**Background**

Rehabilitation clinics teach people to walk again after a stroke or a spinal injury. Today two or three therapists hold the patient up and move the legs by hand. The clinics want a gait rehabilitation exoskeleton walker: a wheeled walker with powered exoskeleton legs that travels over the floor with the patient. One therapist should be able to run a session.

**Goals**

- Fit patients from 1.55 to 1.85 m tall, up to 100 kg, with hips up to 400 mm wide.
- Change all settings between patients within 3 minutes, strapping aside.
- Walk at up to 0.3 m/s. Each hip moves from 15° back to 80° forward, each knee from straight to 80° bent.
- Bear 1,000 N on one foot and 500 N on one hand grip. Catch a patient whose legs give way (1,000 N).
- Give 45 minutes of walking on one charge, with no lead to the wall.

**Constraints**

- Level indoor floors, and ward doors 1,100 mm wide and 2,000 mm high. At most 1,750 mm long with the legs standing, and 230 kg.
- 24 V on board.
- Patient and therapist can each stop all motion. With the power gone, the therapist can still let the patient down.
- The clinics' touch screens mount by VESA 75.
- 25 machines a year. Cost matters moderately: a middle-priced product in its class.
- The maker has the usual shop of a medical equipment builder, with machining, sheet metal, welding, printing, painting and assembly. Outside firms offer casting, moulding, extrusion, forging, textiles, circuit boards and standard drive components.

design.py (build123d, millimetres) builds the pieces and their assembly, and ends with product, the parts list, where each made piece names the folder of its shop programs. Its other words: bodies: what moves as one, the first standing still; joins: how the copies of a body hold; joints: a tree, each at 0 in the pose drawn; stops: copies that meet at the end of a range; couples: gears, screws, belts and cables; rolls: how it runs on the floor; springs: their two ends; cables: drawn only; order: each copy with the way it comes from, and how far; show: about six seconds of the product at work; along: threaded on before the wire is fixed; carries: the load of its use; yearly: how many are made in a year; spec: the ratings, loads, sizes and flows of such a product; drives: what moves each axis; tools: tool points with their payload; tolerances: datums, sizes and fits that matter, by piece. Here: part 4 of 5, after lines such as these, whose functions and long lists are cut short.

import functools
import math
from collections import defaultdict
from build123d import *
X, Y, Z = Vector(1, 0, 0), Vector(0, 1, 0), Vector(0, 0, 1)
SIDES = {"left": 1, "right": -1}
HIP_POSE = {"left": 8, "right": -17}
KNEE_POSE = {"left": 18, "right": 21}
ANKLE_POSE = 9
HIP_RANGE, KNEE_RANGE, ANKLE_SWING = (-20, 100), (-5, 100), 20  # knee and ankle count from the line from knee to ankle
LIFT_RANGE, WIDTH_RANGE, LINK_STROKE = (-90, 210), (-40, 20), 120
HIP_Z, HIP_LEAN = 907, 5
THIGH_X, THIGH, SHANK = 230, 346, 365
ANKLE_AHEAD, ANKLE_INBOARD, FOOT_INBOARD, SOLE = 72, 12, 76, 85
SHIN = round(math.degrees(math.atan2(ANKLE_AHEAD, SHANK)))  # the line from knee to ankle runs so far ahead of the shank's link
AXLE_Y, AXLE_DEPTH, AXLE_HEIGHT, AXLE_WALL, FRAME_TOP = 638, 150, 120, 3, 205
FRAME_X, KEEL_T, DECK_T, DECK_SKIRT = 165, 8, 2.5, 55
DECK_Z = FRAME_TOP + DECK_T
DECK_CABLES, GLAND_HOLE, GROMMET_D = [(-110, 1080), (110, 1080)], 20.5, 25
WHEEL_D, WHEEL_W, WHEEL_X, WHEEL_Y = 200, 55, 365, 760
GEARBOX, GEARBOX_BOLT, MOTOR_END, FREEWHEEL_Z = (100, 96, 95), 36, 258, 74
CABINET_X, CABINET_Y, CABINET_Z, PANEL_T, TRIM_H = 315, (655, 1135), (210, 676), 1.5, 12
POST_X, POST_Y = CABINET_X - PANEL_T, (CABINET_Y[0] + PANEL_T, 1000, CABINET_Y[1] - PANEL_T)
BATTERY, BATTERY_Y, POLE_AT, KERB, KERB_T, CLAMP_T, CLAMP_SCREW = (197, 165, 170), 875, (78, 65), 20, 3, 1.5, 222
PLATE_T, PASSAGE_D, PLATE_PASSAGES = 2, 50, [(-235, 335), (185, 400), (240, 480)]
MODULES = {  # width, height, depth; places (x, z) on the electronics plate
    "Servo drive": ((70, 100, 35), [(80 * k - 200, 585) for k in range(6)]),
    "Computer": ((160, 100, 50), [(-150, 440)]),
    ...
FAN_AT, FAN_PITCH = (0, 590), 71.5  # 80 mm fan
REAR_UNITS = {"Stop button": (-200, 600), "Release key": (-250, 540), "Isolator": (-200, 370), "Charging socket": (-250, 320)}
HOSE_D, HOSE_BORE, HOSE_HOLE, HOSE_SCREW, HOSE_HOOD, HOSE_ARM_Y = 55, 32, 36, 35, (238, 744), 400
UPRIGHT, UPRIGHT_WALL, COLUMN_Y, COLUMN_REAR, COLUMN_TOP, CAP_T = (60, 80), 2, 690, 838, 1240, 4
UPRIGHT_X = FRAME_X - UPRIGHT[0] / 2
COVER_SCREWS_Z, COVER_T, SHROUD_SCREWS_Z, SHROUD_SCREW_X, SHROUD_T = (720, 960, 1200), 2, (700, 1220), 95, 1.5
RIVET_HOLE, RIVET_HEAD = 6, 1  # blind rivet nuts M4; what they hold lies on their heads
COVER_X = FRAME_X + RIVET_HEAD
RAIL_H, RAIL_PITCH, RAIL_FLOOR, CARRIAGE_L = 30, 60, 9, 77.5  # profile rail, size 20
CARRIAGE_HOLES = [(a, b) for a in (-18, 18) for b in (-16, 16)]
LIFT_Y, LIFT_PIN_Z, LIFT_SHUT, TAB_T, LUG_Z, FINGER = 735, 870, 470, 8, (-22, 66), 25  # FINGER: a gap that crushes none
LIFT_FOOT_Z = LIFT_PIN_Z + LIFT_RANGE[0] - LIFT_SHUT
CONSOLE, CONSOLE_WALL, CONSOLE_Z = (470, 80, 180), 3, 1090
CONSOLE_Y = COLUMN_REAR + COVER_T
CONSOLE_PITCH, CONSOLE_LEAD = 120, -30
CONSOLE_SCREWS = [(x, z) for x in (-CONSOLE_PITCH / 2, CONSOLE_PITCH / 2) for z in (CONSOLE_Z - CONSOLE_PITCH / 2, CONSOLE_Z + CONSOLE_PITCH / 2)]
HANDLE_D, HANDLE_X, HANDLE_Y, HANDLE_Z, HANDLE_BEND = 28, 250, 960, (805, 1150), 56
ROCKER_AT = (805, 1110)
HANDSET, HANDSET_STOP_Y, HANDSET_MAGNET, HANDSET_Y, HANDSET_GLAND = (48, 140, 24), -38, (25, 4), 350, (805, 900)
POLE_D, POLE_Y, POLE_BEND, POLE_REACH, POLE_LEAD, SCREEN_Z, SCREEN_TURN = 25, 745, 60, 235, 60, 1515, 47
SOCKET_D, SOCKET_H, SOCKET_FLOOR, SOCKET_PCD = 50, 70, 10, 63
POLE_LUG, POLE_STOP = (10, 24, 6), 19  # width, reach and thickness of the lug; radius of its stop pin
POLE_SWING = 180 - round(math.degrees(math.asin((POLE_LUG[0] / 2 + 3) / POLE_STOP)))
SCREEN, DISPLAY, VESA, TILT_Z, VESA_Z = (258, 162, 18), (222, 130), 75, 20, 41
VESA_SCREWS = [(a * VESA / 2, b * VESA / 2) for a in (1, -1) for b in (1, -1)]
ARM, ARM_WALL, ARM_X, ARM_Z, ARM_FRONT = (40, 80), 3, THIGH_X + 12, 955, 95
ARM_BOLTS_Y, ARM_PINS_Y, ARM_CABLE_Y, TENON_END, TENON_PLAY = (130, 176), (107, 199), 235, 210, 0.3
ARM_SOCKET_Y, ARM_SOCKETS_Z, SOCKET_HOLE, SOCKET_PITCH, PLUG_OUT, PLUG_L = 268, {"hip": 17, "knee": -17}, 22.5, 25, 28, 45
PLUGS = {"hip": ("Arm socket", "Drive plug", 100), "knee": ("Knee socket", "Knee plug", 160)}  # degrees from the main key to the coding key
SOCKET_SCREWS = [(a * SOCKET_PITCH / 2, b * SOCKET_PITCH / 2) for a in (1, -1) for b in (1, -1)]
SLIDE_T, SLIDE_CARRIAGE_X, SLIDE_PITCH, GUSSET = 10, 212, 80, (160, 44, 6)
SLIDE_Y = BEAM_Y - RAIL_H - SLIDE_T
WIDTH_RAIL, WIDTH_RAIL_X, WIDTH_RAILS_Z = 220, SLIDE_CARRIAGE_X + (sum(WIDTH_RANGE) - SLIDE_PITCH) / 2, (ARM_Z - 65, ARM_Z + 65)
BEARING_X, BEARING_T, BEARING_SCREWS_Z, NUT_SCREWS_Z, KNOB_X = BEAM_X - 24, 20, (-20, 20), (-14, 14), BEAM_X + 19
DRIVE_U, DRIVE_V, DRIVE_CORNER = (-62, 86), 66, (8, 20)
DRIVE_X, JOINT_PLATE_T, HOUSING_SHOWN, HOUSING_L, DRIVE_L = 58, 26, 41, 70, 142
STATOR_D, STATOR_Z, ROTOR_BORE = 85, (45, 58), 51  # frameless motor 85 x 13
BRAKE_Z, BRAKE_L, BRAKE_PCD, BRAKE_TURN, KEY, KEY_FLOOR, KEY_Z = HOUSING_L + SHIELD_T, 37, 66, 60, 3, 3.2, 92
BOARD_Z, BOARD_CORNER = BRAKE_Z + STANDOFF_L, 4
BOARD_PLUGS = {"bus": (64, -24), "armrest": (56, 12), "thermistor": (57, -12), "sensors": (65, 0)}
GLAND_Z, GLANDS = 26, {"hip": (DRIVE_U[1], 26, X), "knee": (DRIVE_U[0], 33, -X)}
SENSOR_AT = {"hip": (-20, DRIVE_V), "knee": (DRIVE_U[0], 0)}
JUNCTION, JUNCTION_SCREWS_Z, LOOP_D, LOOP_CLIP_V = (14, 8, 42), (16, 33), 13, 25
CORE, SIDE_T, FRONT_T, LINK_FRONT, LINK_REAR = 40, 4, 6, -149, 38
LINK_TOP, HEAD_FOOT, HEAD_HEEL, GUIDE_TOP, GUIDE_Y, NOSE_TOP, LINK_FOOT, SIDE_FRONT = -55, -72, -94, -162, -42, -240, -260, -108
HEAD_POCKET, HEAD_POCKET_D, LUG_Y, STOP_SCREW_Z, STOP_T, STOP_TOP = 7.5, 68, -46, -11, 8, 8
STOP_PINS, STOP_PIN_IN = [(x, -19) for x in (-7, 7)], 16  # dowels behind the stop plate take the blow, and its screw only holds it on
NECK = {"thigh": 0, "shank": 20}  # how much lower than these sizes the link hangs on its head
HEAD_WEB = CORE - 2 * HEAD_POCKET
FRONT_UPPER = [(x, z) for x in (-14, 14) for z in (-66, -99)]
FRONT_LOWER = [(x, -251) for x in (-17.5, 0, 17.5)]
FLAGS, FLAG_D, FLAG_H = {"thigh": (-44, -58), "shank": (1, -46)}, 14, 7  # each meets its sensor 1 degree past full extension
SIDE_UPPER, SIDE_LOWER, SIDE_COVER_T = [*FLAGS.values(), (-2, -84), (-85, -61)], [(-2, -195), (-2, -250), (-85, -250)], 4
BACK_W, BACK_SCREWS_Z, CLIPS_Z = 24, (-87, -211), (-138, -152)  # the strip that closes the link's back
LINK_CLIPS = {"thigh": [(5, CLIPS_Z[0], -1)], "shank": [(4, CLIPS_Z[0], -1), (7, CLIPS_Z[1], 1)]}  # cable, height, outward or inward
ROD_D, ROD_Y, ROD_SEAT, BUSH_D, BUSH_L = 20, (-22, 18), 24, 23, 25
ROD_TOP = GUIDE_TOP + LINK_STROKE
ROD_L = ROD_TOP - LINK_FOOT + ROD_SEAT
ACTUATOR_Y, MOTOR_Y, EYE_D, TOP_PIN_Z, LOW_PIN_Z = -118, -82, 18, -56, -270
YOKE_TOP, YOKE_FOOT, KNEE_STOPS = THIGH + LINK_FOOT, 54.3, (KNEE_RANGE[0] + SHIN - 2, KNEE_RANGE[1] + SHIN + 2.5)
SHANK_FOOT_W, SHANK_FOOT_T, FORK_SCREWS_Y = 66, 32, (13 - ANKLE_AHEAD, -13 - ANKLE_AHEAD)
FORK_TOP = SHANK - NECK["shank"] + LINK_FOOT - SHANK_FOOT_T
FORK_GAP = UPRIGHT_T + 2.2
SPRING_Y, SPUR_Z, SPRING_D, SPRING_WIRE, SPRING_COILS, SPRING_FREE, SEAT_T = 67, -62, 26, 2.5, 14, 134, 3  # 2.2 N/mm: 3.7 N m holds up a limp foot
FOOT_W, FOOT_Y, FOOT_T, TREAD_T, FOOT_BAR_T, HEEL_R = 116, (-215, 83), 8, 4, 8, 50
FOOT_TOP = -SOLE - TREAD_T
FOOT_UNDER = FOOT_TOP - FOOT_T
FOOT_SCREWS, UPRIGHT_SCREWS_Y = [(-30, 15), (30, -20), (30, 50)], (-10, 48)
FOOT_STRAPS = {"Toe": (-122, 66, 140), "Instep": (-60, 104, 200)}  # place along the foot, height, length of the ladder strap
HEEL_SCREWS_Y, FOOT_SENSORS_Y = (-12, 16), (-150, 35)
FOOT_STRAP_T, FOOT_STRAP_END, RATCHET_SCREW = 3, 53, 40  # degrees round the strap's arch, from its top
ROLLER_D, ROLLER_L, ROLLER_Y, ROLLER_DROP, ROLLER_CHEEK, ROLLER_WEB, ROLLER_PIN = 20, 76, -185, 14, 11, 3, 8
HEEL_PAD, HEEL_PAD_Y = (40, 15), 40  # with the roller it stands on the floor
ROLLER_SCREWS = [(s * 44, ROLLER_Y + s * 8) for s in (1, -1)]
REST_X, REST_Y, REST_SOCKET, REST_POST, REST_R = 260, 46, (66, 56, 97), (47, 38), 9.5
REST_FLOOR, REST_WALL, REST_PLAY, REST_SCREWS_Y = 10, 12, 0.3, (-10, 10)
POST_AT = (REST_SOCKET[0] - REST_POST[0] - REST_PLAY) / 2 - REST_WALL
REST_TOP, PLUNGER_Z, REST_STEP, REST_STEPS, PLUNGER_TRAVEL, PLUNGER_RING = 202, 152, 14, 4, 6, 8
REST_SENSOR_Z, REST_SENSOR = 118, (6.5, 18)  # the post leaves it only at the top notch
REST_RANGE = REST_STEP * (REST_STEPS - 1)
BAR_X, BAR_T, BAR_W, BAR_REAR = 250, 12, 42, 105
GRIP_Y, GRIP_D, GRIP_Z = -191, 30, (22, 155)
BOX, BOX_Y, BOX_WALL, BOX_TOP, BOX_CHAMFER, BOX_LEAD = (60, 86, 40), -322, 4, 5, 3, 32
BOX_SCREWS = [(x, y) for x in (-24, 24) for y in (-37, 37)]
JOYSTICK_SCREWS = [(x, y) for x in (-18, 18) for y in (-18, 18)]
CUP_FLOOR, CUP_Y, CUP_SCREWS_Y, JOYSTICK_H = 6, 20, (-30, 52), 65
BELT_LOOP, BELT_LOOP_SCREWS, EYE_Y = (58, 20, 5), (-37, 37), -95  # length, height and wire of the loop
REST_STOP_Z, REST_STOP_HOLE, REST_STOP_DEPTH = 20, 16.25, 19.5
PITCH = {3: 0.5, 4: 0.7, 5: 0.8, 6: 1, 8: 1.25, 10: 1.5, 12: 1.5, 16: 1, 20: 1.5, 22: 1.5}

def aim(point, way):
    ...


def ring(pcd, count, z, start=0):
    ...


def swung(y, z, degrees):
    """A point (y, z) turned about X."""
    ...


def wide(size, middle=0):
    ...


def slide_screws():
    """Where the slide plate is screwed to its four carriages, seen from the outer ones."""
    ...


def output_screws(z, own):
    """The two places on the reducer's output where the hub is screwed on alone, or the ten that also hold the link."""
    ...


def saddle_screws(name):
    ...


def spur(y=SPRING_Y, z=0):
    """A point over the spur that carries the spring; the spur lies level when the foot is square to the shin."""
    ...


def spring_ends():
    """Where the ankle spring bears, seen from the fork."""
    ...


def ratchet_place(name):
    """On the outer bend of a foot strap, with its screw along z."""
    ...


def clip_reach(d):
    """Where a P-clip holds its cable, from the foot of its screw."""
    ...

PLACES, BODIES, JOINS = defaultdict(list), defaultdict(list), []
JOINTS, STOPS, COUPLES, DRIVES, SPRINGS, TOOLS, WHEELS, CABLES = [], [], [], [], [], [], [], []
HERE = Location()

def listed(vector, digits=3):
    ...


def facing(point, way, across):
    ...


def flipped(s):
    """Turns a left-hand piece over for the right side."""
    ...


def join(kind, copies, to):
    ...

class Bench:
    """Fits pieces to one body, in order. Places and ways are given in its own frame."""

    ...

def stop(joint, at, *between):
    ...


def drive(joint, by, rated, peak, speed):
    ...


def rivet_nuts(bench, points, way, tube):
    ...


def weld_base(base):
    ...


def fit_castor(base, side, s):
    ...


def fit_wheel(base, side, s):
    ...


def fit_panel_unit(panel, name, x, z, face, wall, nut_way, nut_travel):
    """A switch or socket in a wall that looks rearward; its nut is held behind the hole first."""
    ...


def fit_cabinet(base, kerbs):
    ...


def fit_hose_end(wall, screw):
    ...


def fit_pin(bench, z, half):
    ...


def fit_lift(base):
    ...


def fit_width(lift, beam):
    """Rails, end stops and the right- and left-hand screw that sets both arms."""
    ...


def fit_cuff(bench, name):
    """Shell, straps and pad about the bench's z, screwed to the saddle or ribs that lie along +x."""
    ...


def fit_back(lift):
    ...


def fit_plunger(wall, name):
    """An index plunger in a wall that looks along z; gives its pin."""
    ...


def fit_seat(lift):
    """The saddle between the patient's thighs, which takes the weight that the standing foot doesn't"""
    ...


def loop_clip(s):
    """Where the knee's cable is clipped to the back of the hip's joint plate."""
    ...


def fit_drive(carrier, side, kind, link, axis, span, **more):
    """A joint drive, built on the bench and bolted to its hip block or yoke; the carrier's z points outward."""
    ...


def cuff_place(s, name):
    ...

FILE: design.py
def fit_link(link, side, kind, lower):
    """A telescopic thigh or shank, screwed to its drive's output; lower is the group that slides."""
    s, name, box = SIDES[side], f"{side} {kind} length", link.aside(Pos(0, 0, -NECK[kind]))
    slide, top = box.at(body=lower.body), box.at(Pos(0, 0, NECK[kind]))
    guide = box.put("Guide block")
    for way, z in ((-Z, LINK_FOOT), (Z, GUIDE_TOP - BUSH_L)):
        join("press", box.several("Guide bush", [Pos(0, y, z) for y in ROD_Y], way, 30), guide)
    lower.several("Guide rod", [Pos(0, y, ROD_TOP) for y in ROD_Y], Z, 30)
    floor = YOKE_FOOT - THIGH if kind == "thigh" else LINK_FOOT - SHANK_FOOT_T
    lower.screws("Sunk screw M8x20", [(0, y, floor) for y in ROD_Y], -Z)
    slide.mount(f"{side} {kind} slide", lower, -Z, ROD_L)
    washer = slide.nuts("Stop washer", [(0, y, ROD_TOP) for y in ROD_Y], Z)[0]
    slide.screws("Button screw M8x16", [(0, y, ROD_TOP + 2) for y in ROD_Y], Z)
    actuator = box.step([box.copy("Link actuator"), slide.copy("Link actuator rod")], Z, 220)
    end = BODIES[lower.body][0]
    join("press", [slide.put("Dowel 6x40", aim((-CORE / 2, ACTUATOR_Y, LOW_PIN_Z), X), s * X, 45)], end)
    head = top.put(f"{kind.title()} head", HERE, Z, 70)
    join("press", [box.put("Dowel 6x40", aim((-CORE / 2, ACTUATOR_Y, TOP_PIN_Z), X), s * X, 45)], head)
    for a in (1, -1):
        cheek = box.aside()
        cheek.put("Side plate", Pos(a * (CORE + SIDE_T) / 2, 0, 0))
        if a != s:
            cheek.put(f"{kind.title()} saddle", cuff_place(s, kind.title()), a * X, 20)
            cheek.screws("Button screw M5x12", [(a * CORE / 2, y, z) for y, z in saddle_screws(kind.title())], s * X)
        box.mount(f"{side} {kind} {'outer' if a == s else 'inner'} side", cheek, a * X, 20)
        taken = [FLAGS[kind], *SIDE_LOWER[:2]] if a == s else []
        box.screws("Button screw M5x12", [(a * (CORE / 2 + SIDE_T), *p) for p in SIDE_UPPER + SIDE_LOWER if p not in taken], a * X)
    outer = CORE / 2 + SIDE_T
    (y, high), (_, low) = SIDE_LOWER[:2]
    box.put("Side cover", Pos(s * (outer + SIDE_COVER_T / 2), y, (high + low) / 2) * flipped(s), s * X, 10)
    box.screws("Button screw M5x16", [(s * (outer + SIDE_COVER_T), *p) for p in SIDE_LOWER[:2]], s * X)
    box.nuts("Limit flag", [(s * outer, *FLAGS[kind])], s * X)
    box.screws("Sunk screw M5x20", [(s * (outer + FLAG_H), *FLAGS[kind])], s * X)
    box.put("Front plate", HERE, -Y, 20)
    box.screws("Sunk screw M5x16", [(x, LINK_FRONT - FRONT_T, z) for x, z in FRONT_UPPER + FRONT_LOWER], -Y)
    box.put("Back strip", HERE, Y, 20)
    box.screws("Sunk screw M4x8", [(0, LINK_REAR + SIDE_T, z) for z in BACK_SCREWS_Z], Y)
    for d, z, a in LINK_CLIPS[kind]:
        clip = box.at(facing((0, LINK_REAR + SIDE_T, z), Y, a * s * X))
        clip.put(f"P-clip {d}", HERE, Z, 15)
        clip.screws("Button screw M4x8", [(0, 0, 2.4)], Z)
    join("press", top.several("Dowel 6x20", [aim((x, LUG_Y + STOP_PIN_IN, z), -Y) for x, z in STOP_PINS], -Y, 20), head)
    top.put("Stop plate", HERE, -Y, 20)
    top.screws("Cap screw M6x16", [(0, LUG_Y - STOP_T, STOP_SCREW_Z)], -Y)
    link.mount(f"{side} {kind}", box, -s * X, 60)
    link.screws("Cap screw M4x55", [(-s * HEAD_WEB / 2, p.X, p.Y) for p in output_screws(0, False)], -s * X)
    link.path(-s * 70 * X, -400 * Y)
    box.joint(name, "slide", lower.body, -Z, (0, 0, LINK_FOOT), range=[0, LINK_STROKE])
    stop(name, 0, end, guide)
    stop(name, LINK_STROKE, washer, guide)
    drive(name, actuator, 1500, 1500, 6)  # its brake is a self-locking screw


def fit_leg_cuff(link, s, name, load):
    cuff = link.at(cuff_place(s, name))
    TOOLS.append({"on": fit_cuff(cuff, name), "at": cuff.point((0, 0, 0)), "payload_kg": load})


def build_foot(foot, side, s):
    """The footplate with its straps and toe roller, on the upright whose eye is the frame's origin."""
    sole = foot.at(Pos(-s * FOOT_INBOARD, 0, 0))
    plate = sole.put("Footplate")
    toe = sole.aside(Pos(0, ROLLER_Y, FOOT_UNDER))
    bracket = toe.put("Roller bracket")
    toe.at(body=f"{side} roller").put("Toe roller", aim((-ROLLER_L / 2, 0, -ROLLER_DROP), X), -Z, 25)
    join("press", [toe.put("Dowel 8x100", aim((-50, 0, -ROLLER_DROP), X), s * X, 105)], bracket)
    toe.joint(f"{side} roller", "hinge", f"{side} roller", X, (0, 0, -ROLLER_DROP))
    sole.mount(f"{side} roller", toe, -Z, 20)
    sole.screws("Sunk screw M4x16", [(x, y, FOOT_TOP) for x, y in ROLLER_SCREWS], Z)
    join("glue", sole.several("Force sensor", [Pos(0, y, FOOT_TOP) for y in FOOT_SENSORS_Y], Z, 10), plate)
    join("glue", [sole.put("Tread", HERE, Z, 10)], plate)
    sole.put("Heel cup", HERE, Y, 120)
    for name, (y, _, length) in FOOT_STRAPS.items():
        hoop = sole.at(Pos(0, y, 0) * Rot(0, 0, 90 - 90 * s))
        strap = hoop.aside()
        strap.put(f"{name} strap")
        arch = strap.at(ratchet_place(name))
        arch.put("Ratchet", HERE, Z, 20)
        arch.screws("Button screw M4x8", [(0, 0, -0.15)], -Z)
        hoop.mount(f"{side} {name.lower()} strap", strap, Z, 30)
        hoop.put(f"{name} ladder", HERE, X.rotate(Axis.Y, RATCHET_SCREW), length / 2)
    edge = FOOT_UNDER + FOOT_T / 2
    for a in (1, -1):
        sole.screws("Button screw M4x10", [(a * (FOOT_W / 2 + 2), y, edge) for y in HEEL_SCREWS_Y], a * X)
        ends = [Vector(a * (FOOT_W / 2 + FOOT_STRAP_T), y, edge) for y, *_ in FOOT_STRAPS.values()]
        sole.nuts("Strap washer", ends, a * X)
        sole.screws("Button screw M4x12", [p + a * X for p in ends], a * X)
    under = FOOT_UNDER - FOOT_BAR_T
    sole.put("Foot bar", Pos(0, 0, under + FOOT_BAR_T / 2) * flipped(s), -Z, 20)
    sole.screws("Button screw M6x16", [(s * x, y, under) for x, y in FOOT_SCREWS], -Z)
    sole.nuts("Heel pad", [(0, HEEL_PAD_Y, under)], -Z, 10)
    post, up = foot.aside(), Z.rotate(Axis.X, SHIN)
    upright = post.put("Ankle upright")
    join("glue", post.nuts("Spring seat", [(0, *spur())], up, 15), upright)
    foot.mount(f"{side} ankle upright", post, s * X, 30)
    foot.screws("Button screw M8x20", [(0, y, under) for y in UPRIGHT_SCREWS_Y], -Z)
    return plate, upright


def fit_leg(arm, side, s):
    hip = arm.at(Pos(0, 0, HIP_Z) * Rot(HIP_LEAN, 0, 0))
    thigh = arm.at(Pos(s * THIGH_X, 0, HIP_Z) * Rot(-HIP_POSE[side], 0, 0), f"{side} thigh")
    knee = thigh.at(Pos(0, 0, -THIGH), f"{side} thigh slide")
    shank = knee.at(Pos(-s * ANKLE_INBOARD, 0, 0) * Rot(KNEE_POSE[side], 0, 0), f"{side} shank")
    ankle = shank.at(Pos(-s * ANKLE_INBOARD, -ANKLE_AHEAD, -SHANK), f"{side} shank slide")
    seats = hip.at(facing((s * (THIGH_X + DRIVE_X), 0, 0), s * X, Y)), knee.at(facing((s * (CORE / 2 + JOINT_PLATE_T), 0, 0), s * X, Z))

    raised = {f"{side} armrest": REST_RANGE}  # the controller ends the hip's range at 90 degrees until the armrest's sensor reports the top notch
    fit_drive(seats[0], side, "hip", thigh, -s * Z, [end - HIP_POSE[side] for end in HIP_RANGE], after=raised)
    yoke = thigh.aside(body=knee.body)
    yoke.put("Knee yoke", Pos(0, 0, -THIGH))
    fit_link(thigh, side, "thigh", yoke)
    fit_drive(seats[1], side, "knee", shank, s * Z, [end + SHIN - KNEE_POSE[side] for end in KNEE_RANGE])  # with the hip behind 0 and long links, the controller keeps the heel off the cabinet
    shank_box = shank.at(Pos(0, 0, -NECK["shank"]))
    low = shank_box.aside(body=ankle.body)
    block_ = low.put("Shank foot")
    heel = Bench(ankle.body, ankle.frame, low.steps)
    cheeks = heel.aside()
    fork = cheeks.put("Ankle fork")
    for a in (1, -1):  # drawn in from the gap, flanges inward
        join("press", [cheeks.put("Ankle bush", aim((a * FORK_GAP / 2, 0, 0), -a * X))], fork)
        cheeks.path(-a * 9 * X, -40 * Z)
    heel.mount(f"{side} ankle fork", cheeks, -Z, 20)
    low.screws("Cap screw M8x35", [(-s * ANKLE_INBOARD, y, LINK_FOOT - 9) for y in FORK_SCREWS_Y], Z)
    fit_link(shank, side, "shank", low)

    join("glue", [ankle.put("Spring seat", aim((0, SPRING_Y, FORK_TOP), -Z), -Z, 15)], block_)
    upper, lower = spring_ends()
    spring = ankle.put("Ankle spring", aim(lower + (upper - lower).normalized() * 0.35, upper - lower), lower - upper, 25)
    foot = ankle.aside(Rot(-ANKLE_POSE, 0, 0), f"{side} foot")
    plate, upright = build_foot(foot, side, s)
    ankle.mount(f"{side} foot", foot, -Z, 45)
    join("press", [ankle.at(body=foot.body).put("Dowel 12x40", aim((-CORE / 2, 0, 0), X), s * X, 45)], upright)
    span = list(wide(2 * ANKLE_SWING, SHIN - ANKLE_POSE))
    ankle.joint(f"{side} ankle", "hinge", foot.body, -X, range=span, after={"lift": 20}, holds_by="load")  # the patient's foot moves it against the spring
    for end in span:
        stop(f"{side} ankle", end, upright, fork)
    SPRINGS.append({"copy": spring, "from": [foot.body, ankle.point(lower)], "to": [ankle.body, ankle.point(upper)]})
    fit_leg_cuff(shank_box, s, "Shank", 6)  # with the thigh's 10 kg, the swinging leg of a patient of 100 kg
    fit_leg_cuff(thigh, s, "Thigh", 10)
    return dict(hip=seats[0], knee=seats[1], thigh=thigh, shank=shank_box, ankle=ankle, foot=foot, plate=plate)


def rest_sensor(s, along):
    """A point on the armrest sensor's axis, so far from its face, which lies 0.5 back in the wall."""
    return s * (REST_X + POST_AT), REST_Y + (REST_POST[1] + REST_PLAY) / 2 + 0.5 + along, REST_SENSOR_Z


def fit_armrest(arm, side, s):
    hip = arm.at(Pos(0, 0, HIP_Z) * Rot(HIP_LEAN, 0, 0))
    socket = hip.at(Pos(s * REST_X, REST_Y, 0) * Rot(0, 0, 90 - 90 * s))
    housing = socket.put("Rest socket", Pos(0, 0, DRIVE_V), Z, 20)
    join("glue", hip.nuts("Rest sensor", [rest_sensor(s, 0)], Y, 15), housing)
    socket.screws("Cap screw M8x20", [(ARM_X - REST_X, y, DRIVE_V + REST_FLOOR) for y in REST_SCREWS_Y], Z)
    loop = socket.at(facing((-REST_SOCKET[0] / 2, 0, DRIVE_V + REST_SOCKET[2] / 2), -X, Z))
    loop.put("Belt loop", HERE, Z, 20)
    loop.screws("Button screw M4x8", [(x, 0, 2) for x in BELT_LOOP_SCREWS], Z)
    rest = hip.aside(Pos(s * BAR_X, 0, REST_TOP), f"{side} armrest")
    post = Bench(rest.body, socket.frame, rest.steps).put("Rest post")
    rest.put("Rest bar", HERE, Z, 20)
    rest.screws("Sunk screw M6x25", [(0, REST_Y + y, BAR_T) for y in REST_SCREWS_Y], Z)
    rest.put("Strap eye", Pos(0, EYE_Y, BAR_T), Z, 10)
    cup = rest.put("Elbow cup", Pos(0, CUP_Y, BAR_T), Z, 20)
    rest.screws("Sunk screw M4x16", [(0, CUP_Y + y, BAR_T + CUP_FLOOR) for y in CUP_SCREWS_Y], Z)
    rest.nuts("Small gland", [(0, BOX_Y + BOX_LEAD, 0)], -Z, 12)
    join("glue", [rest.put("Elbow pad", Pos(0, CUP_Y, BAR_T), Z, 60)], cup)
    stem = rest.put("Grip stem", Pos(0, GRIP_Y, BAR_T), Z, 20)
    rest.screws("Button screw M8x25", [(0, GRIP_Y, 0)], -Z)
    join("glue", [rest.put("Grip", Pos(0, GRIP_Y, BAR_T), Z, 75)], stem)
    box = rest.aside(Pos(0, BOX_Y, BAR_T))
    box.put("Joystick box")
    box.put("Rest stop nut", aim((0, BOX[1] / 2 - BOX_WALL, REST_STOP_Z), -Y), -Z, 35)
    box.put("Rest stop", aim((0, BOX[1] / 2, REST_STOP_Z), Y), Y, 25)
    rest.mount(f"{side} joystick box", box, Z, 20)
    rest.screws("Cap screw M3x16", [(x, BOX_Y + y, 0) for x, y in BOX_SCREWS], -Z)
    stick = rest.at(Pos(0, BOX_Y, BAR_T + BOX[2]))
    unit = stick.step([stick.copy("Joystick base"), stick.copy("Joystick lever", body=f"{side} joystick")], Z, 35)
    stick.screws("Button screw M3x8", [(x, y, 3) for x, y in JOYSTICK_SCREWS], Z)
    stick.joint(f"{side} joystick", "ball", f"{side} joystick", Z, range=[-14, 14], holds_by=unit)  # its own spring brings it back to the middle
    hip.mount(f"{side} armrest", rest, Z, 90)
    pin = fit_plunger(socket.at(aim((REST_SOCKET[0] / 2, 0, PLUNGER_Z), X)), f"{side} plunger")
    socket.joint(f"{side} armrest", "slide", rest.body, Z, (0, 0, PLUNGER_Z), range=[0, REST_RANGE],
                 after={f"{side} plunger": PLUNGER_TRAVEL}, holds_by=[pin, post], comes_out=True)
    return rest


def fit_arm(lift, side, s):
    arm = lift.at(body=f"{side} arm")
    beam = arm.aside(Pos(s * ARM_X, 0, ARM_Z))
    tube = beam.put("Pelvic arm", flipped(s))
    slide = Pos(s * (SLIDE_CARRIAGE_X - ARM_X), SLIDE_Y, 0) * flipped(s)
    flange = beam.put("Slide plate", slide, Y, 20)
    gussets = beam.several("Arm gusset", [Pos(0, SLIDE_Y, a * ARM[1] / 2) * flipped(a) for a in (1, -1)], -Y, 20)
    join("weld", [flange, *gussets], tube)
    join("weld", gussets, flange)
    tenon = Bench(arm.body, steps=beam.steps).put("Hip block", Pos(s * ARM_X, 0, HIP_Z) * Rot(HIP_LEAN, 0, 0), -Y, TENON_END - ARM_FRONT + 10)
    beam.screws("Cap screw M8x55", [(-s * ARM[0] / 2, y, 0) for y in ARM_BOLTS_Y], -s * X)
    beam.nuts("Washer M8", [(s * ARM[0] / 2, y, 0) for y in ARM_BOLTS_Y], s * X)
    beam.nuts("Lock nut M8", [(s * (ARM[0] / 2 + 1.6), y, 0) for y in ARM_BOLTS_Y], s * X)
    # The pilots are pinned in line while the bolts are tightened. Each is then opened and reamed through arm and block in one pass, and the two stay a pair.
    pins = beam.several("Dowel 8x40", [aim((-ARM[0] / 2, y, 0), X) for y in ARM_PINS_Y], s * X, 45)  # they take the leg's moment, without play
    for to in (tenon, tube):
        join("press", pins, to)
    for name, y in (("Grommet", ARM_CABLE_Y), ("Arm grommet", HOSE_ARM_Y)):
        beam.nuts(name, [(-s * ARM[0] / 2, y, 0)], -s * X, 10)
    for joint, (socket, plug, _) in PLUGS.items():
        wall = beam.at(facing((s * ARM[0] / 2, ARM_SOCKET_Y, ARM_SOCKETS_Z[joint]), s * X, -Y))
        wall.put(socket, HERE, Z, 35)
        wall.screws("Cap screw M3x6", [(x, y, 3) for x, y in SOCKET_SCREWS], Z)
        wall.put(plug, HERE, Z, 15)
    if side == "left":
        rivet_nuts(beam, [(ARM[0] / 2, HOSE_ARM_Y + a * HOSE_SCREW, 0) for a in (1, -1)], X, tube)
        fit_hose_end(beam.at(facing((ARM[0] / 2 + RIVET_HEAD, HOSE_ARM_Y, 0), X, Y)), "Button screw M4x16")
    else:
        beam.nuts("Blanking plug", [(-ARM[0] / 2, HOSE_ARM_Y, 0)], -X, 10)
    arm.mount(f"{side} arm", beam, -Y, 30)
    plate = arm.at(beam.frame * slide)
    for z in WIDTH_RAILS_Z:
        plate.screws("Cap screw M5x16", [(x, 0, height) for x, height in slide_screws() if height * (z - ARM_Z) > 0], -Y)
        plate.path(-20 * Y, 3 * (z - ARM_Z) * Z)
    plate.screws("Cap screw M5x20", [(0, 0, z) for z in NUT_SCREWS_Z], -Y)
    if side == "right":  # the therapist's handset is parked on the arm
        handset = arm.at(Pos(-ARM_X, HANDSET_Y, ARM_Z + ARM[1] / 2))
        parts = handset.step([handset.copy("Handset"), handset.copy("Handset stop", Pos(0, HANDSET_STOP_Y, HANDSET[2])), handset.copy("Handset magnet")], Z, 30)
        join("magnet", parts[-1:], tube)
    return arm


def fit_column(base):
    cover = base.aside()
    sheet = cover.put("Column cover")
    console = cover.put("Console", Pos(0, CONSOLE_Y, CONSOLE_Z), Y, 20)
    cover.nuts("Grommet", [(0, CONSOLE_Y, CONSOLE_Z + CONSOLE_LEAD)], -Y, 10)
    cover.several("Nut bar", [Pos(0, CONSOLE_Y + CONSOLE_WALL, z) for z in wide(CONSOLE_PITCH, CONSOLE_Z)], X, 320)
    cover.screws("Button screw M5x12", [(x, COLUMN_REAR, z) for x, z in CONSOLE_SCREWS], -Y)
    for name, s in (("Stop button", 1), ("Key switch", -1)):
        fit_panel_unit(cover, name, s * 190, CONSOLE_Z - 20, CONSOLE_Y + CONSOLE[1], CONSOLE_WALL, s * X, 70)
        join("glue", [cover.put("Console end", facing((s * CONSOLE[0] / 2, CONSOLE_Y + CONSOLE[1] / 2, CONSOLE_Z), s * X, Y), s * X, 20)], console)
    join("snap", [cover.put("Rocker switch", facing((COVER_X + COVER_T, *ROCKER_AT), X, Z), X, 20)], sheet)
    cover.nuts("Small gland nut", [(-COVER_X, *HANDSET_GLAND)], X, 10)
    cover.nuts("Small gland", [(-COVER_X - COVER_T, *HANDSET_GLAND)], -X, 12)
    base.mount("column cover", cover, Y, 280)
    for s in SIDES.values():
        base.screws("Button screw M4x12", [(s * (COVER_X + COVER_T), COLUMN_Y + UPRIGHT[1] / 2, z) for z in COVER_SCREWS_Z], s * X)
        bow = base.aside()
        tube = bow.put("Handle", Pos(0, HANDLE_Y, sum(HANDLE_Z) / 2) * flipped(s))
        join("weld", bow.several("Handle bush", [aim((s * UPRIGHT_X, HANDLE_Y, z), Y) for z in HANDLE_Z], Y, HANDLE_D + 2), tube)
        base.mount(tube.lower(), bow, Y, 20)
        base.screws("Button screw M8x40", [(s * UPRIGHT_X, HANDLE_Y + HANDLE_D / 2, z) for z in HANDLE_Z], Y)


def fit_screen(base):
    socket = base.at(Pos(0, POLE_Y, COLUMN_TOP))
    foot = socket.put("Pole socket", HERE, Z, 20)
    socket.screws("Cap screw M6x14", ring(SOCKET_PCD, 4, 8, 45), Z)
    pin = socket.put("Dowel 6x20", Pos(0, POLE_STOP, SOCKET_H - 12), Z, 15)
    join("press", [pin], foot)
    pole = socket.aside(Pos(0, 0, SOCKET_FLOOR) * Rot(0, 0, SCREEN_TURN), "screen pole")
    tube = pole.put("Screen pole")
    lug = pole.put("Pole lug", Pos(0, 0, SOCKET_H - SOCKET_FLOOR + 1.5), -Y, 20)
    join("weld", [lug], tube)
    join("press", [pole.put("Pole bush", Pos(0, POLE_LEAD - POLE_REACH, SCREEN_Z - COLUMN_TOP - SOCKET_FLOOR - POLE_D / 2 - 1), -Z, 10)], tube)
    socket.mount("screen pole", pole, Z, 70)
    knob = socket.put("Clamp knob", aim((0, POLE_D / 2 + 16, SOCKET_H - 24), Y), Y, 20)
    span = [end - SCREEN_TURN for end in wide(2 * POLE_SWING)]
    socket.joint("screen turn", "hinge", pole.body, Z, (0, 0, SOCKET_H / 2), range=span, holds_by=[knob, tube])
    for end in span:
        stop("screen turn", end, lug, pin)
    pole = Bench(pole.body, pole.frame, base.steps)
    head = pole.at(facing((0, -POLE_REACH, SCREEN_Z - COLUMN_TOP - SOCKET_FLOOR), -Y, X))
    screen = head.at(body="screen")
    unit = head.step([head.copy("Tilt sleeve"), screen.copy("Tilt plate")], Z, 40)
    head.screws("Set screw M6x8", [(POLE_D / 2 + 8, 0, -18)], X)
    screen.step([screen.copy(name, Pos(0, 0, VESA_Z)) for name in ("Screen", "Display")], Z, 20)
    screen.screws("Button screw M4x8", [(x, y, VESA_Z - 3) for x, y in VESA_SCREWS], -Z)
    head.joint("screen tilt", "hinge", "screen", X, (0, 0, TILT_Z), range=[-20, 20], holds_by=unit)
    return pole, screen


base = Bench("frame")
kerbs = weld_base(base)
for side, s in SIDES.items():
    fit_castor(base, side, s)
    fit_wheel(base, side, s)
jack = base.step([base.copy("Lift actuator", Pos(0, LIFT_Y, LIFT_FOOT_Z)), base.copy("Lift actuator rod", Pos(0, LIFT_Y, LIFT_PIN_Z), "lift")], Y, 150)
fit_pin(base, LIFT_FOOT_Z, 14)
drive("lift", jack, 6000, 6000, 5)  # its brake is a self-locking screw
fit_cabinet(base, kerbs)
lift, lift_beam = fit_lift(base)
fit_width(lift, lift_beam)
arms = {side: fit_arm(lift, side, s) for side, s in SIDES.items()}
legs = {side: fit_leg(arms[side], side, s) for side, s in SIDES.items()}
rests = {side: fit_armrest(arms[side], side, s) for side, s in SIDES.items()}
fit_back(lift)
saddle = fit_seat(lift)
fit_column(base)
pole, screen = fit_screen(base)

# ---------------------------------------------------------------- cables


def cable(d, *vias, finish="black rubber"):
    CABLES.append({"d": d, "finish": finish, "through": list(vias)})

def terminal(name, k=0, along=0, out=True):
    """Where a lead leaves (or, backwards, meets) the terminal strip of a module."""
    (_, h, depth), spots = MODULES[name]
    x, z = spots[k]
    return base.via((x + along, POST_Y[1] + PLATE_T + depth + 10, z + h / 2 - 10), Y if out else -Y)


def passage(k, dx, dz, way):
    return base.via((PLATE_PASSAGES[k][0] + dx, POST_Y[1] + 1, PLATE_PASSAGES[k][1] + dz), way)


def battery_pole(s, end, way):
    return base.via((s * BATTERY[0] / 2 + end * POLE_AT[0], BATTERY_Y + POLE_AT[1], DECK_Z + BATTERY[2] - 6), way)


def panel_back(x, z, face, way):
    return base.via((x, face - 34, z), way)


def rear_unit(name, dx=0, out=True):
    """Where a lead leaves (or, backwards, meets) a switch or socket of the rear panel."""
    x, z = REAR_UNITS[name]
    return panel_back(x + dx, z, CABINET_Y[1], -Y if out else Y)


def jumper(d, start, end, y, colour="black"):
    """A lead from one terminal to another that runs straight across the cabinet at depth y."""
    a, b = (Vector(x, y, z) for _, (x, _, z), _ in (start, end))
    run = (b - a).normalized()
    turns = [a + run * 30, b - run * 30] if (b - a).length > 80 else [(a + b) / 2]
    cable(d, start, *(base.via(p, run) for p in turns), end, finish=f"{colour} rubber")


LEG_DRIVES = {("left", "hip"): 0, ("left", "knee"): 3, ("right", "hip"): 4, ("right", "knee"): 5}  # which servo drive runs which joint


def wire_cabinet():
    at, rear, poles, red = base.via, CABINET_Y[1], BATTERY_Y + POLE_AT[1], {"finish": "red rubber"}
    cable(7, battery_pole(-1, 1, Z), at((-21, poles, 380), Z), at((0, poles, 403), X), at((21, poles, 380), -Z), battery_pole(1, -1, -Z))
    cable(7, battery_pole(-1, -1, Z), at((-205, poles, 412), -X), at((-236, poles + 10, 375), -Z), passage(0, 0, 0, Y), at((-243, 1070, 302), -Z), terminal("Main fuse", 0, -18, False), **red)
    cable(7, battery_pole(1, 1, Z), at((178, poles + 10, 393), (0, 1, 1)), passage(1, -7, 0, Y), at((165, 1060, 395), (-1, 1, 0)), at((100, 1085, 385), -X), at((-85, 1085, 360), (-3, 0, -1)),
          terminal("Fuse box", 0, 5, False))
    jumper(7, terminal("Main fuse", 0, 18), rear_unit("Isolator", -4, False), 1072, "red")
    jumper(7, rear_unit("Isolator", 4), terminal("Fuse box", 0, -35, False), 1074, "red")
    jumper(7, terminal("Fuse box", 0, 28), terminal("Contactor", 0, -12, False), 1096, "red")
    jumper(7, terminal("Contactor", 0, 12), terminal("Drive fuses", 0, -52, False), 1096, "red")
    cable(7, terminal("Fuse box", 0, 36), at((-70, 1082, 285), (1, 0.5, -1)), at((20, 1095, 250), X), at((140, 1092, 275), (1, 0, 1)), terminal("Drive fuses", 0, 50, False))
    jumper(3, rear_unit("Charging socket", -4), terminal("Main fuse", 0, 0, False), 1066, "red")
    jumper(3, rear_unit("Charging socket"), terminal("Fuse box", 0, 14, False), 1086)
    jumper(3, rear_unit("Charging socket", 4), terminal("Safety relay", 0, -4, False), 1091, "yellow")
    for k, (x, z) in enumerate(MODULES["Servo drive"][1]):  # two cores from its own fuse to each drive, and the bus from each to the next
        cable(8, terminal("Drive fuses", 0, 14 * k - 35), at((75 + 14 * k, 1098, 345), (0, 0.4, 1)), at((x - 20, 1090, z - 25), Z), terminal("Servo drive", k, -20, False))
        if k < 5:
            cable(4, terminal("Servo drive", k, 24), at((x + 38, 1063, z + 40), X), terminal("Servo drive", k + 1, -28, False), finish="grey rubber")
    jumper(6, terminal("Drive fuses", 0, -43), terminal("Actuator driver", 0, -38, False), 1090, "red")
    for name, start, end, y in (("Computer", -18, -50, 1086), ("Safety relay", -6, -9, 1098), ("Release unit", -26, 16, 1090)):
        jumper(4, terminal("Fuse box", 0, start), terminal(name, 0, end, False), y)
    cable(4, terminal("Computer", 0, -20), at((-185, 1090, 550), Z), terminal("Servo drive", 0, -5, False), finish="grey rubber")
    cable(4, terminal("Computer", 0, 60), at((-55, 1085, 478), X), terminal("Actuator driver", 0, -22, False), finish="grey rubber")
    for start, end in ((0, ("Contactor", 0, 0)), (4, ("Servo drive", 5, 24)), (-13, ("Actuator driver", 0, -12)), (-16, ("Computer", 0, 32))):
        jumper(3, terminal("Safety relay", 0, start), terminal(*end, False), 1096, "yellow")
    jumper(4, rear_unit("Stop button"), terminal("Safety relay", 0, 8, False), 1091, "yellow")
    jumper(4, rear_unit("Release key"), terminal("Release unit", 0, -16, False), 1087, "blue")
    for k, end in enumerate([("Servo drive", n, 16) for n in LEG_DRIVES.values()] + [("Actuator driver", 0, -30)]):
        jumper(3, terminal("Release unit", 0, 4 * k - 10), terminal(*end, False), 1084 + 3 * k, "blue")
    cable(3, at((FAN_AT[0] - 30, rear - 15, FAN_AT[1] - 40), -Z), at((-50, 1105, 515), (-1, -1, -1)), terminal("Computer", 0, 45, False))
    for k, s in ((1, -1), (2, 1)):
        x = MODULES["Servo drive"][1][k][0]
        cable(9, terminal("Servo drive", k), at((x, 1092, 590), -Z), at((s * 70 - 10, 1094, 400), -Z), *(at((*DECK_CABLES[k - 1], FRAME_TOP + z), -Z) for z in (10, -28)),
              at((s * 170, 1085, 112), (s, 0, -0.4)), at((s * (FRAME_X + KEEL_T + GEARBOX[0] / 2), WHEEL_Y + GEARBOX[1] / 2 + 210, WHEEL_D / 2), -Y))
    cable(6, terminal("Actuator driver", 0, 0), at((60, 1092, 445), (2, 1, -1)), at((130, 1102, 425), X), at((178, 1065, 417), (0.4, -1, 0)), passage(1, 0, 14, -Y), at((120, 850, 470), (-1, -1, 0.5)),
          at((65, 770, 505), (-1, -1.5, -0.2)), at((46, LIFT_Y, LIFT_FOOT_Z + 155), -Z))


def wire_column():
    at, hole = base.via, Vector(0, CONSOLE_Y, CONSOLE_Z + CONSOLE_LEAD)

    def down(x, dx, dz):
        return [at((x, 800, 900), -Z), at((x, 795, 660), -Z), at((150 + dx, 880, 500), (1, 1.5, -0.5)), passage(2, dx - 14, dz, Y)]

    for s, dz, end in ((1, 12, terminal("Safety relay", 0, 14, False)), (-1, 4, terminal("Safety relay", 0, 11, False))):
        cable(4, panel_back(s * 190, CONSOLE_Z - 20, CONSOLE_Y + CONSOLE[1], -Y), at((s * 170, 866, CONSOLE_Z - 24), -s * X), at(hole + (s * 30, 24, 0), -s * X), at(hole + (s * 5, 0, 0), -Y),
              at(hole + (s * 8 + 15, -35, -40), -Z), *down(50 + 5 * s, 0, dz), at((200, 1095, 490), (-1, 1, 0)), at((155, 1112, 485), -X), end, finish="yellow rubber")
    cable(4, at((COVER_X + COVER_T - 17, *ROCKER_AT), -X), at((100, 803, 1060), (-1, 0, -3)), *down(68, 0, -4), at((190, 1065, 500), (-2, 1, 1)), at((80, 1078, 515), -X), terminal("Actuator driver", 0, 41, False))
    arm, (y, z), lead = arms["right"].via, HANDSET_GLAND, ARM_Z + (ARM[1] + HANDSET[2]) / 2
    coil = arm((-300, 490, lead - 20), (-1, 0.7, -0.8)), at((-240, y - 3, z - 18), (1, 0.2, 0.8))
    cable(5, arm((-ARM_X, HANDSET_Y + HANDSET[1] / 2 + 12, lead), Y), coil[0])
    cable(12, coil[0], arm((-370, 560, 830), (-0.1, 0.5, -1)), at((-350, 700, 775), (0.5, 1, 0.1)), coil[1])
    cable(5, coil[1], *(at((x - COVER_X, y, z), X) for x in (-24, 6)), at((-100, y, z - 60), (0.3, 0, -1)), at((-85, 795, 660), -Z), at((-150, 865, 520), (-1, 1, -1.2)),
          at((-245, 945, 400), (-0.3, 0.7, -1)), passage(0, -10, 10, Y), at((-270, 1085, 410), (-0.1, 0.3, 1)), terminal("Release unit", 0, -19, False))
    jumper(3, terminal("Release unit", 0, 19), terminal("Safety relay", 0, 6, False), 1099, "yellow")  # the handset's stop button and the release key's contact
    top = SCREEN_Z - COLUMN_TOP - SOCKET_FLOOR
    cable(5, screen.via((0, -65, VESA_Z), -Z), pole.via((0, POLE_LEAD - POLE_REACH - 22, top - 58), Y), pole.via((0, POLE_LEAD - POLE_REACH, top - POLE_D / 2), (0, 0.3, 1)),
          pole.via((0, POLE_LEAD - POLE_REACH + 22, top + 2), Y), pole.via((0, -POLE_BEND, top), Y), pole.via((0, -0.293 * POLE_BEND, top - 0.293 * POLE_BEND), (0, 1, -1)),
          pole.via((0, 0, top - POLE_BEND), -Z), at((0, POLE_Y, COLUMN_TOP - 20), -Z),
          at((20, 790, 1100), (0.3, 0.3, -3)), *down(32, 0, -12), at((190, 1075, 530), (-2, 1, 1)), at((0, 1090, 528), -X), terminal("Computer", 0, 20, False))


HOSE_WALL_X = ARM_X + ARM[0] / 2 + RIVET_HEAD + 3
# The hose is 800 long. With the lift right up, its fittings are 596 apart, and bends of three diameters need 783.
HOSE_RUN = [(arms["left"], (HOSE_WALL_X, HOSE_ARM_Y, ARM_Z), -X), (arms["left"], (HOSE_WALL_X + 19, HOSE_ARM_Y, ARM_Z), -X), (arms["left"], (356, 374, 932), (-0.7, 0.4, 0.6)),
            (arms["left"], (413, 368, 855), (-0.4, -0.45, 0.8)), (arms["left"], (421, 445, 800), (0.2, -0.95, 0.2)), (base, (395, 541, 802), (0.1, -1, -0.1)),
            (base, (393, 640, 816), (0.1, -1, 0)), (base, (357, 730, 806), (0.7, -0.7, 0.2)), (base, (273, 756, 768), (0.75, 0.1, 0.65)),
            (base, (*HOSE_HOOD, CABINET_Z[1] + 22), Z), (base, (*HOSE_HOOD, CABINET_Z[1] + 3), Z)]
LEG_LEADS = {"hip": (10, 5.5, 5.5), "knee": (10, 5.5, -5.5), "thigh": (5, 13, 2.7), "shank": (5, 13, -2.7), "bus": (5, 2.7, 13), "stop": (4, -2.7, 13)}  # diameter, and place in the hose


def through_hose(dy=0, dz=0):
    """A run from the cabinet to the left arm, that ends so far from the hose's middle."""
    run, across = [], Y
    for bench, p, way in HOSE_RUN:
        way = Vector(way).normalized()
        across = (across - way * across.dot(way)).normalized()
        run.insert(0, bench.via(Vector(p) + across * dy + across.cross(way) * dz, way))
    return run


def to_arm(side, lead, z, depth):
    """A leg's lead from its terminal through the hose and the left arm (and across to the right one), until it runs forward at height z, so deep in the arm."""
    s, at, left, (_, a, b) = SIDES[side], base.via, arms["left"].via, LEG_LEADS[lead]
    dy, dz, k = -s * a, s * b if lead in ("bus", "stop") else b, list(LEG_LEADS).index(lead) + 5 * (s < 0)
    if lead == "bus":
        start = terminal("Computer", 0, 70 + 3 * s)
    elif lead == "stop":
        start = terminal("Safety relay", 0, 16 + s)
    else:
        start = terminal("Servo drive", LEG_DRIVES[side, lead], 6) if lead in GLANDS else terminal("Actuator driver", 0, 3 * k + 8)
    x, _, top = start[1]
    hose = through_hose(dy, dz)
    across = [at((x + 35, 1078 + 2 * k, top + 30 - 4 * k), X), at((255 + 2 * k, 1085, 560), -Z)] if lead in GLANDS else [at((x + 45, 1090 + k, top + 25), X), at((205, 1085, 490 + dz), (1, -0.7, 0))]
    rise = Vector(hose[0][1]) - Z * 70
    run = [start, *across, passage(2, 5 + dy, dz, -Y), at((rise.X, 860, 515 + dz), (0, -1, 0.4)), at(rise, Z), *hose]
    wall = HOSE_WALL_X - 1
    if side == "right":  # a bow between the arms is the slack for their width
        wall, y = ARM[0] / 2 - ARM_X, HOSE_ARM_Y + dy - 6
        run += [left((-wall, y, ARM_Z + dz), -X), lift.via((0, y + 135, ARM_Z - 25 + dz), -X), arms[side].via((wall, y, ARM_Z + dz), -X)]
    return run + [arms[side].via((wall - depth, HOSE_ARM_Y - 45, ARM_Z + z), -Y)]


def gland(drive_, kind, a, out):
    u, v, way = GLANDS[kind]
    ends = [drive_.via(Vector(u, a * v, GLAND_Z) + way * reach, way if out else -way) for reach in (-8, 27)]
    return ends if out else ends[::-1]


def wire_drive(unit, kind, a):
    """Inside a drive. The cores of its cable come in by the gland at a; the other gland takes the sensors' leads."""
    at, (u, v, way), hip = unit.via, GLANDS[kind], kind == "hip"

    def plug(name):
        return at((BOARD_PLUGS[name][0], -BOARD_PLUGS[name][1], BOARD_Z - 7), Z)

    def well(b, aside, x):
        """In at a gland and up its well."""
        y = b * ((v if hip else 36) - aside)
        return [at((u - 8 * way.X, b * (v - aside), GLAND_Z), -way), at((x, y, GLAND_Z + 18), Z), at((x, y, HOUSING_L + 3), Z)]

    def around(b, z):
        """From the knee's well, past the brake, to the board's side."""
        return [] if hip else [at((-25, b * 46, z), X), at((10, b * 45, z), X)]

    for b, name, aside in [(a, "bus", 4), (-a, "sensors", 0)] + [(-a, "armrest", 4)] * hip:
        cable(3, *well(b, aside, 64 if hip else -46), *around(b, 106), *[at((45, b * 36, 104), (1, -b * 0.6, 0))] * (not hip), plug(name))
    for d, aside, x, spot, colour in ((5.5, -2, 68 if hip else -48, (32.6, 21.5), "red"), (3, -5, 62 if hip else -46, (36.6, 23), "grey")):  # three phases of 2.5 mm2; the Hall sensors
        over = at((51, a * 27, 97), (-1, -a * 0.3, 0)) if hip else at((22, a * 39, 97), (1, -a * 0.7, 0))
        cable(d, *well(a, aside, x), *around(a, 95), over, at((spot[0], a * spot[1], BRAKE_Z), -Z), at((spot[0] - 2.5, a * (spot[1] - 1.5), STATOR_Z[1] + 5.5), -Z), finish=f"{colour} rubber")
    inlet = at((37, a * 9, BRAKE_Z + 22), (-4, -a, 0)) if hip else at((-22, a * 31, BRAKE_Z + 22), (0.6, -a, 0))
    cable(2, *well(a, 1, 60 if hip else -45), inlet, finish="blue rubber")  # the brake
    cable(2, at((34, a * 15.5, STATOR_Z[1] + 5.5), Z), at((36.5, a * 17, BRAKE_Z), Z), at((58, a * 12, 104), Z), plug("thermistor"))  # a signal only
    x = 73 if hip else -49  # the cores of the armrest's stop button, or of the shank's actuator, pass from one gland to the other
    back = [[body, p, [-c for c in heading]] for body, p, heading in reversed(well(-a, 4, x))]
    cable(4, *well(a, 4, x), at((x + 1, 0, 96), -a * Y), *back, finish="yellow rubber" if hip else "black rubber")


LEG_LOOPS = {  # the knee's cable as it hangs from its clip: 830 are needed with the hip at 100 degrees and the thigh right out
    "left": [(322, 140, 815), (374, 260, 725), (394, 320, 563), (369, 250, 454), (335, 130, 413), (310, 20, 426)],
    "right": [(325, 125, 820), (425, 220, 745), (495, 262, 576), (475, 255, 422), (389, 225, 379), (316, 180, 433)],
}
THIGH_BOWS = {  # (y, z) on the thigh of the bow in which its actuator's lead hangs, with slack for the hip's whole range
    "left": [(140, -200), (80, -222)],
    "right": [(175, -245), (115, -275)],
}


def wire_leg(side, s):
    leg, arm, rest = legs[side], arms[side].via, rests[side].via
    hip, knee, thigh, shank = leg["hip"], leg["knee"], leg["thigh"].via, leg["shank"].via
    lean = arms[side].at(Pos(0, 0, HIP_Z) * Rot(HIP_LEAN, 0, 0)).via
    outer, inner = ARM_X + ARM[0] / 2, ARM_X - ARM[0] / 2
    for lead, kind, dz, depth in (("hip", "hip", 0, 29), ("bus", "hip", 5, 17), ("stop", "hip", -5, 17), ("knee", "knee", 0, 29), ("shank", "knee", -5, 17)):  # to the contacts of the arm's two sockets
        run = to_arm(side, lead, ARM_SOCKETS_Z[kind] + dz, depth)
        cable(LEG_LEADS[lead][0], *run, arm((run[-1][1][0], ARM_SOCKET_Y + math.sqrt(11**2 - dz**2), ARM_Z + ARM_SOCKETS_Z[kind] + dz), -Y))
    cable(4, *(arm((s * (outer - 10), ARM_SOCKET_Y, ARM_Z + z - math.copysign(11, z)), -Z) for z in ARM_SOCKETS_Z.values()), finish="grey rubber")  # the bus goes on to the knee's socket

    def from_plug(kind):
        return [arm((s * (outer + PLUG_OUT), ARM_SOCKET_Y - PLUG_L + y, ARM_Z + ARM_SOCKETS_Z[kind]), -Y) for y in (20, 0)]

    cable(LOOP_D, *from_plug("hip"), *gland(hip, "hip", s, False))
    clip = [hip.at(loop_clip(s)).via(clip_reach(LOOP_D) - s * y * Y, s * Y) for y in (6, -6)]
    back = gland(knee, "knee", -s, False)
    hanging = [Vector(clip[-1][1]), *(Vector(s * x, y, z) for x, y, z in LEG_LOOPS[side]), Vector(back[0][1])]
    loop = [Bench(hip.body if k < 2 else knee.body).via(p, b - a) for k, (a, p, b) in enumerate(zip(hanging, hanging[1:], hanging[2:]))]
    cable(LOOP_D, *from_plug("knee"), arm((s * (outer + PLUG_OUT), 140, ARM_Z + ARM_SOCKETS_Z["knee"] - 2), (0, -1, -0.1)), *clip, *loop, *back)

    def into_link(link, d, z, a):
        """Up through its clip, in at the slot beside the back strip, and on to the actuator's plug."""
        loop, x, top = clip_reach(d), a * s * (BACK_W + CORE) / 4, z + 34
        return [link((a * s * loop.X, LINK_REAR + SIDE_T + loop.Z, z + dz), Z) for dz in (-6, 6)] + [
            link((x, LINK_REAR + 3, top - 7), (0, -1, 1)), link((x, LINK_REAR - 14, top), -Y), link((x, -38, top), -Y), link((a * s * 10, MOTOR_Y + 14, top), (-a * s * 0.5, -1, 0))]

    bow = [((58, 22, -175), (-0.2, 0.5, -1)), ((58, 50, -255), (-0.1, 0.4, -1)), ((35, 62, -282), (-1, 0, 0)), ((12, 56, -250), (0, -0.2, 1))]

    def from_knee(beside):
        """From the knee's second gland round the bow that lets the knee bend."""
        ends = [[body, listed(Vector(p) + s * beside * X), way] for body, p, way in gland(knee, "knee", s, True)]
        return ends + [shank((s * (x + beside), y + beside / 2, z), (s * a, b, c)) for (x, y, z), (a, b, c) in bow]

    cable(7, *from_knee(0), *into_link(shank, *LINK_CLIPS["shank"][1]))
    falling, lowest = THIGH_BOWS[side]
    cable(5, *to_arm(side, "thigh", 0, 20), arm((s * ARM_X, ARM_CABLE_Y + 22, ARM_Z), -Y), arm((s * inner, ARM_CABLE_Y, ARM_Z - 3), -s * X), arm((s * 200, ARM_CABLE_Y - 10, ARM_Z - 70), -Z),
          thigh((-s * 20, *falling), (0, -0.5, -1)), thigh((-s * 14, *lowest), -Y), *into_link(thigh, *LINK_CLIPS["thigh"][0]))
    foot, (d, z, _) = leg["foot"].via, LINK_CLIPS["shank"][0]
    held = clip_reach(d)
    cable(d, *from_knee(5.5), shank((s * 20, 56, z - 6), Z), shank((s * 5, 52, z + 22), -s * X), *(shank((-s * held.X, LINK_REAR + SIDE_T + held.Z, z + dz), -Z) for dz in (6, -6)),
          shank((-s * 22, 85, -235), (0, 1, -1)), leg["ankle"].via((0, 125, 110), -Z), leg["ankle"].via((s * 30, 85, 20), (0, -1, -0.8)), foot((s * 18, -30, -60), (0, -0.6, -1)),
          foot((-s * 5, -50, FOOT_UNDER - 8), (-s, 0, -0.5)), foot((-s * (FOOT_INBOARD - 14), -50, FOOT_UNDER - 12), -s * X), foot((-s * FOOT_INBOARD, -50, FOOT_TOP), Z))  # the force sensors
    coil, (u, v) = rest((s * 10, BOX_Y + 46, -72), (0, 0.15, -1)), SENSOR_AT["hip"]
    under = -s * (v + JUNCTION[1] / 2)
    outlet = [rest((0, BOX_Y + BOX_LEAD, z), -Z) for z in (BAR_T - 2, -22)]
    cable(5, rest((0, BOX_Y + 8, BAR_T + 12), -Z), rest((0, BOX_Y + 20, BAR_T + 5), Y), *outlet, coil)
    cable(4, rest((0, BOX_Y + 27, BAR_T + REST_STOP_Z - 7.5), -Z), *outlet, finish="yellow rubber")  # the stop button's four cores join the joystick's lead
    cable(12, coil, lean((s * 274, -218, 40), (0, 0.8, -1)), lean((s * 286, -120, -54), (0, 1, -0.55)), hip.via((u - JUNCTION[0] / 2, under - s * 3, 6), X))
    cable(3, hip.via((u, under, -5), Z), hip.via((u, under, -2), Z))  # the limit sensor's lead
    cable(5, hip.via((u + JUNCTION[0] / 2, under, 24), X), hip.via((105, under, 24), X), hip.via((138, -s * 48, GLAND_Z), s * Y), *gland(hip, "hip", -s, False))
    ends = [[body, listed(Vector(p) + s * 4.5 * X), way] for body, p, way in gland(hip, "hip", -s, False)]
    cable(3, lean(rest_sensor(s, REST_SENSOR[1]), Y), lean((s * 300, 125, 105), (s, 0.6, -0.6)), lean((s * 332, 150, 20), -Z), *ends)
    u, v, _ = GLANDS["knee"]
    cable(2, knee.via((u - 3, 0, -5), Z), knee.via((u - 25, s * 10, GLAND_Z), (-1, s * 0.5, 0.3)), knee.via((u - 36, s * (v - 13), GLAND_Z), s * Y), knee.via((u - 27, s * (v - 5), GLAND_Z), X),
          knee.via((u + 8, s * (v - 2), GLAND_Z), X))
    wire_drive(hip, "hip", s)
    wire_drive(knee, "knee", -s)


wire_cabinet()
wire_column()
cable(HOSE_D, *through_hose())
for side, s in SIDES.items():
    wire_leg(side, s)


LINKS_OUT, WALK_LIFT, STEP = 65, 50, 80
# Where the ankle is ahead of the hip, how far the foot is off the floor, and its toes-up angle. The standing foot keeps its place while the base rolls on.
GAIT = [(2 * STEP, 2, 8), (STEP, 2, 0), (0, 2, 0), (-STEP, 2, 0), (-2 * STEP, 2, -6), (-2 * STEP, 35, -18), (0, 65, -12), (2 * STEP, 40, 4)]


def leg_angles(ahead, clear, toes):
    """Hip, knee and ankle that put the foot there."""
    roller = swung(ROLLER_Y, FOOT_UNDER - ROLLER_DROP, -toes)[1] - ROLLER_D / 2
    heel = swung(HEEL_PAD_Y + HEEL_PAD[0] / 2, FOOT_UNDER - FOOT_BAR_T - HEEL_PAD[1], -toes)[1]
    drop = HIP_Z + WALK_LIFT - clear + min(roller, heel)
    thigh, shank, reach = THIGH + LINKS_OUT, math.hypot(SHANK + LINKS_OUT, ANKLE_AHEAD), math.hypot(ahead, drop)
    hip = math.degrees(math.atan2(ahead, drop) + math.acos((thigh**2 + reach**2 - shank**2) / (2 * thigh * reach)))
    knee = math.degrees(math.acos((reach**2 - thigh**2 - shank**2) / (2 * thigh * shank)) + math.atan2(ANKLE_AHEAD, SHANK + LINKS_OUT))
    return hip, knee, toes + knee - hip


def stride(k):
    move = {"roll": STEP * k}
    for side, phase in (("left", 0), ("right", len(GAIT) // 2)):
        angles = zip(("hip", "knee", "ankle"), leg_angles(*GAIT[(phase + k) % len(GAIT)]), (HIP_POSE[side], KNEE_POSE[side], ANKLE_POSE))
        move |= {f"{side} {joint}": round(angle - drawn, 1) for joint, angle, drawn in angles}
    return move


FITTING = {"lift": 130, "width screw": 1800} | {f"{side} {link} length": LINKS_OUT for side in SIDES for link in ("thigh", "shank")}
SHOW = [{"move": FITTING, "seconds": 1}, {"move": stride(0), "seconds": 0.4}, {"move": {"lift": WALK_LIFT}, "seconds": 0.4}]
SHOW += [{"move": stride(k), "seconds": 0.3, "steady": True} for k in range(1, 2 * len(GAIT) + 1)]

# ---------------------------------------------------------------- materials and bought parts

STEEL, BAR, SHEET = "mild steel S235", "aluminium 6061-T6", "aluminium 5052-H32"
BLACK, WHITE, GREY, SILVER = "black paint", "white paint", "light grey paint", "aluminium"
MADE = [
    (STEEL, BLACK, ["Outrigger tube", "Tube plug", "Axle beam", "Keel", "Deck", "Cabinet post", "Left upright", "Right upright", "Column cap", "Handle stay",
                    "Actuator foot", "Battery stop", "Battery clamp", "Handle", "Screen pole", "Lift lug", "Slide plate", "Pelvic arm",
                    "Arm gusset", "Stay pad", "Rail bar", "Handle bush", "Pole lug", "Stop plate", "Nut bar", "Seat arm", "Seat flange", "Seat plate"]),
    (STEEL, "zinc steel", ["Limit flag"]),
    (SHEET, WHITE, ["Hood", "Rear panel", "Column cover", "Hose plate", "Front trim"]),
    (SHEET, GREY, ["Front panel", "Column shroud"]),
    (SHEET, SILVER, ["Electronics plate"]),
    (SHEET, BLACK, ["Heel cup"]),
    (BAR, BLACK, ["Thigh shell", "Shank shell", "Back shell", "Back stem", "Stem flange", "Back rib", "Castor flange", "Castor arm"]),
    ("aluminium 6063-T6", WHITE, ["Console"]),
    (BAR, SILVER, ["Lift beam", "Rail plate", "Screw bearing", "Hip housing", "Knee housing", "End shield", "Spring seat", "Grip stem"]),
    (BAR, "black anodised", ["Pole socket", "Hip block", "Joint plate", "Thigh head", "Shank head", "Side plate", "Front plate", "Guide block", "Knee yoke", "Shank foot", "Ankle fork",
                             "Ankle upright", "Foot bar", "Footplate", "Roller bracket", "Thigh saddle", "Shank saddle", "Back strip", "Side cover",
                             "Rest socket", "Rest post", "Rest bar", "Joystick box", "Output hub", "Seat socket", "Seat carrier"]),
    ("aluminium 7075-T6", SILVER, ["Rotor shaft"]),
    ("stainless steel 304", "stainless steel", ["Sense rod"]),
    ("hardened shaft steel", "chrome", ["Guide rod"]),
    ("spring steel", "zinc steel", ["Ankle spring"]),
    ("PA12", WHITE, ["Drive cover", "Console end"]),
    ("PA12", BLACK, ["Elbow cup"]),
    ("FR4", "green", ["Joint board"]),
    ("rubber", "dark green rubber", ["Tread"]),
    ("foam", "grey foam", ["Thigh pad", "Shank pad", "Back pad"]),
    ("foam", "black foam", ["Elbow pad", "Battery pad", "Battery strip"]),
    ("fabric", "black fabric", ["Thigh strap", "Shank strap", "Pelvic belt", "Toe strap", "Instep strap"]),
]
SCREW_STANDARDS = {"Cap": "ISO4762", "Button": "ISO7380", "Sunk": "ISO10642", "Hexagon": "ISO4017", "Set": "ISO4026"}
STANDARD = {"Nut M4": "ISO4032 M4", "Lock nut M8": "ISO7040 M8", "Lock nut M10": "ISO7040 M10", "Washer M8": "ISO7089 M8",
            "Clinch nut M4": "CLINCH M4", "Clinch nut M5": "CLINCH M5",
            "Bearing inner ring": "BEARING 6901", "Bearing outer ring": "BEARING 6901"}


def threads(points, way, d, depth, male=False):
    return [{"male": male, "d": d, "pitch": PITCH[d], "from": listed(Vector(p)), "to": listed(Vector(p) + way * depth)} for p in points]


def unit(bought, **parts):
    """The pieces of one bought unit: material, finish, grams and threads of each."""
    return {name.replace("_", " "): {"bought": bought, "material": p[0], "finish": p[1], "grams": p[2], **({"threads": p[3]} if p[3:] else {})} for name, p in parts.items()}


ORIGIN = [(0, 0, 0)]
BARREL, CARRIAGE = threads(ORIGIN, -Z, 22, 12, True), ("steel", "steel", 300, threads([(a, b, RAIL_H) for a, b in CARRIAGE_HOLES], -Z, 5, 7))
BOUGHT = (
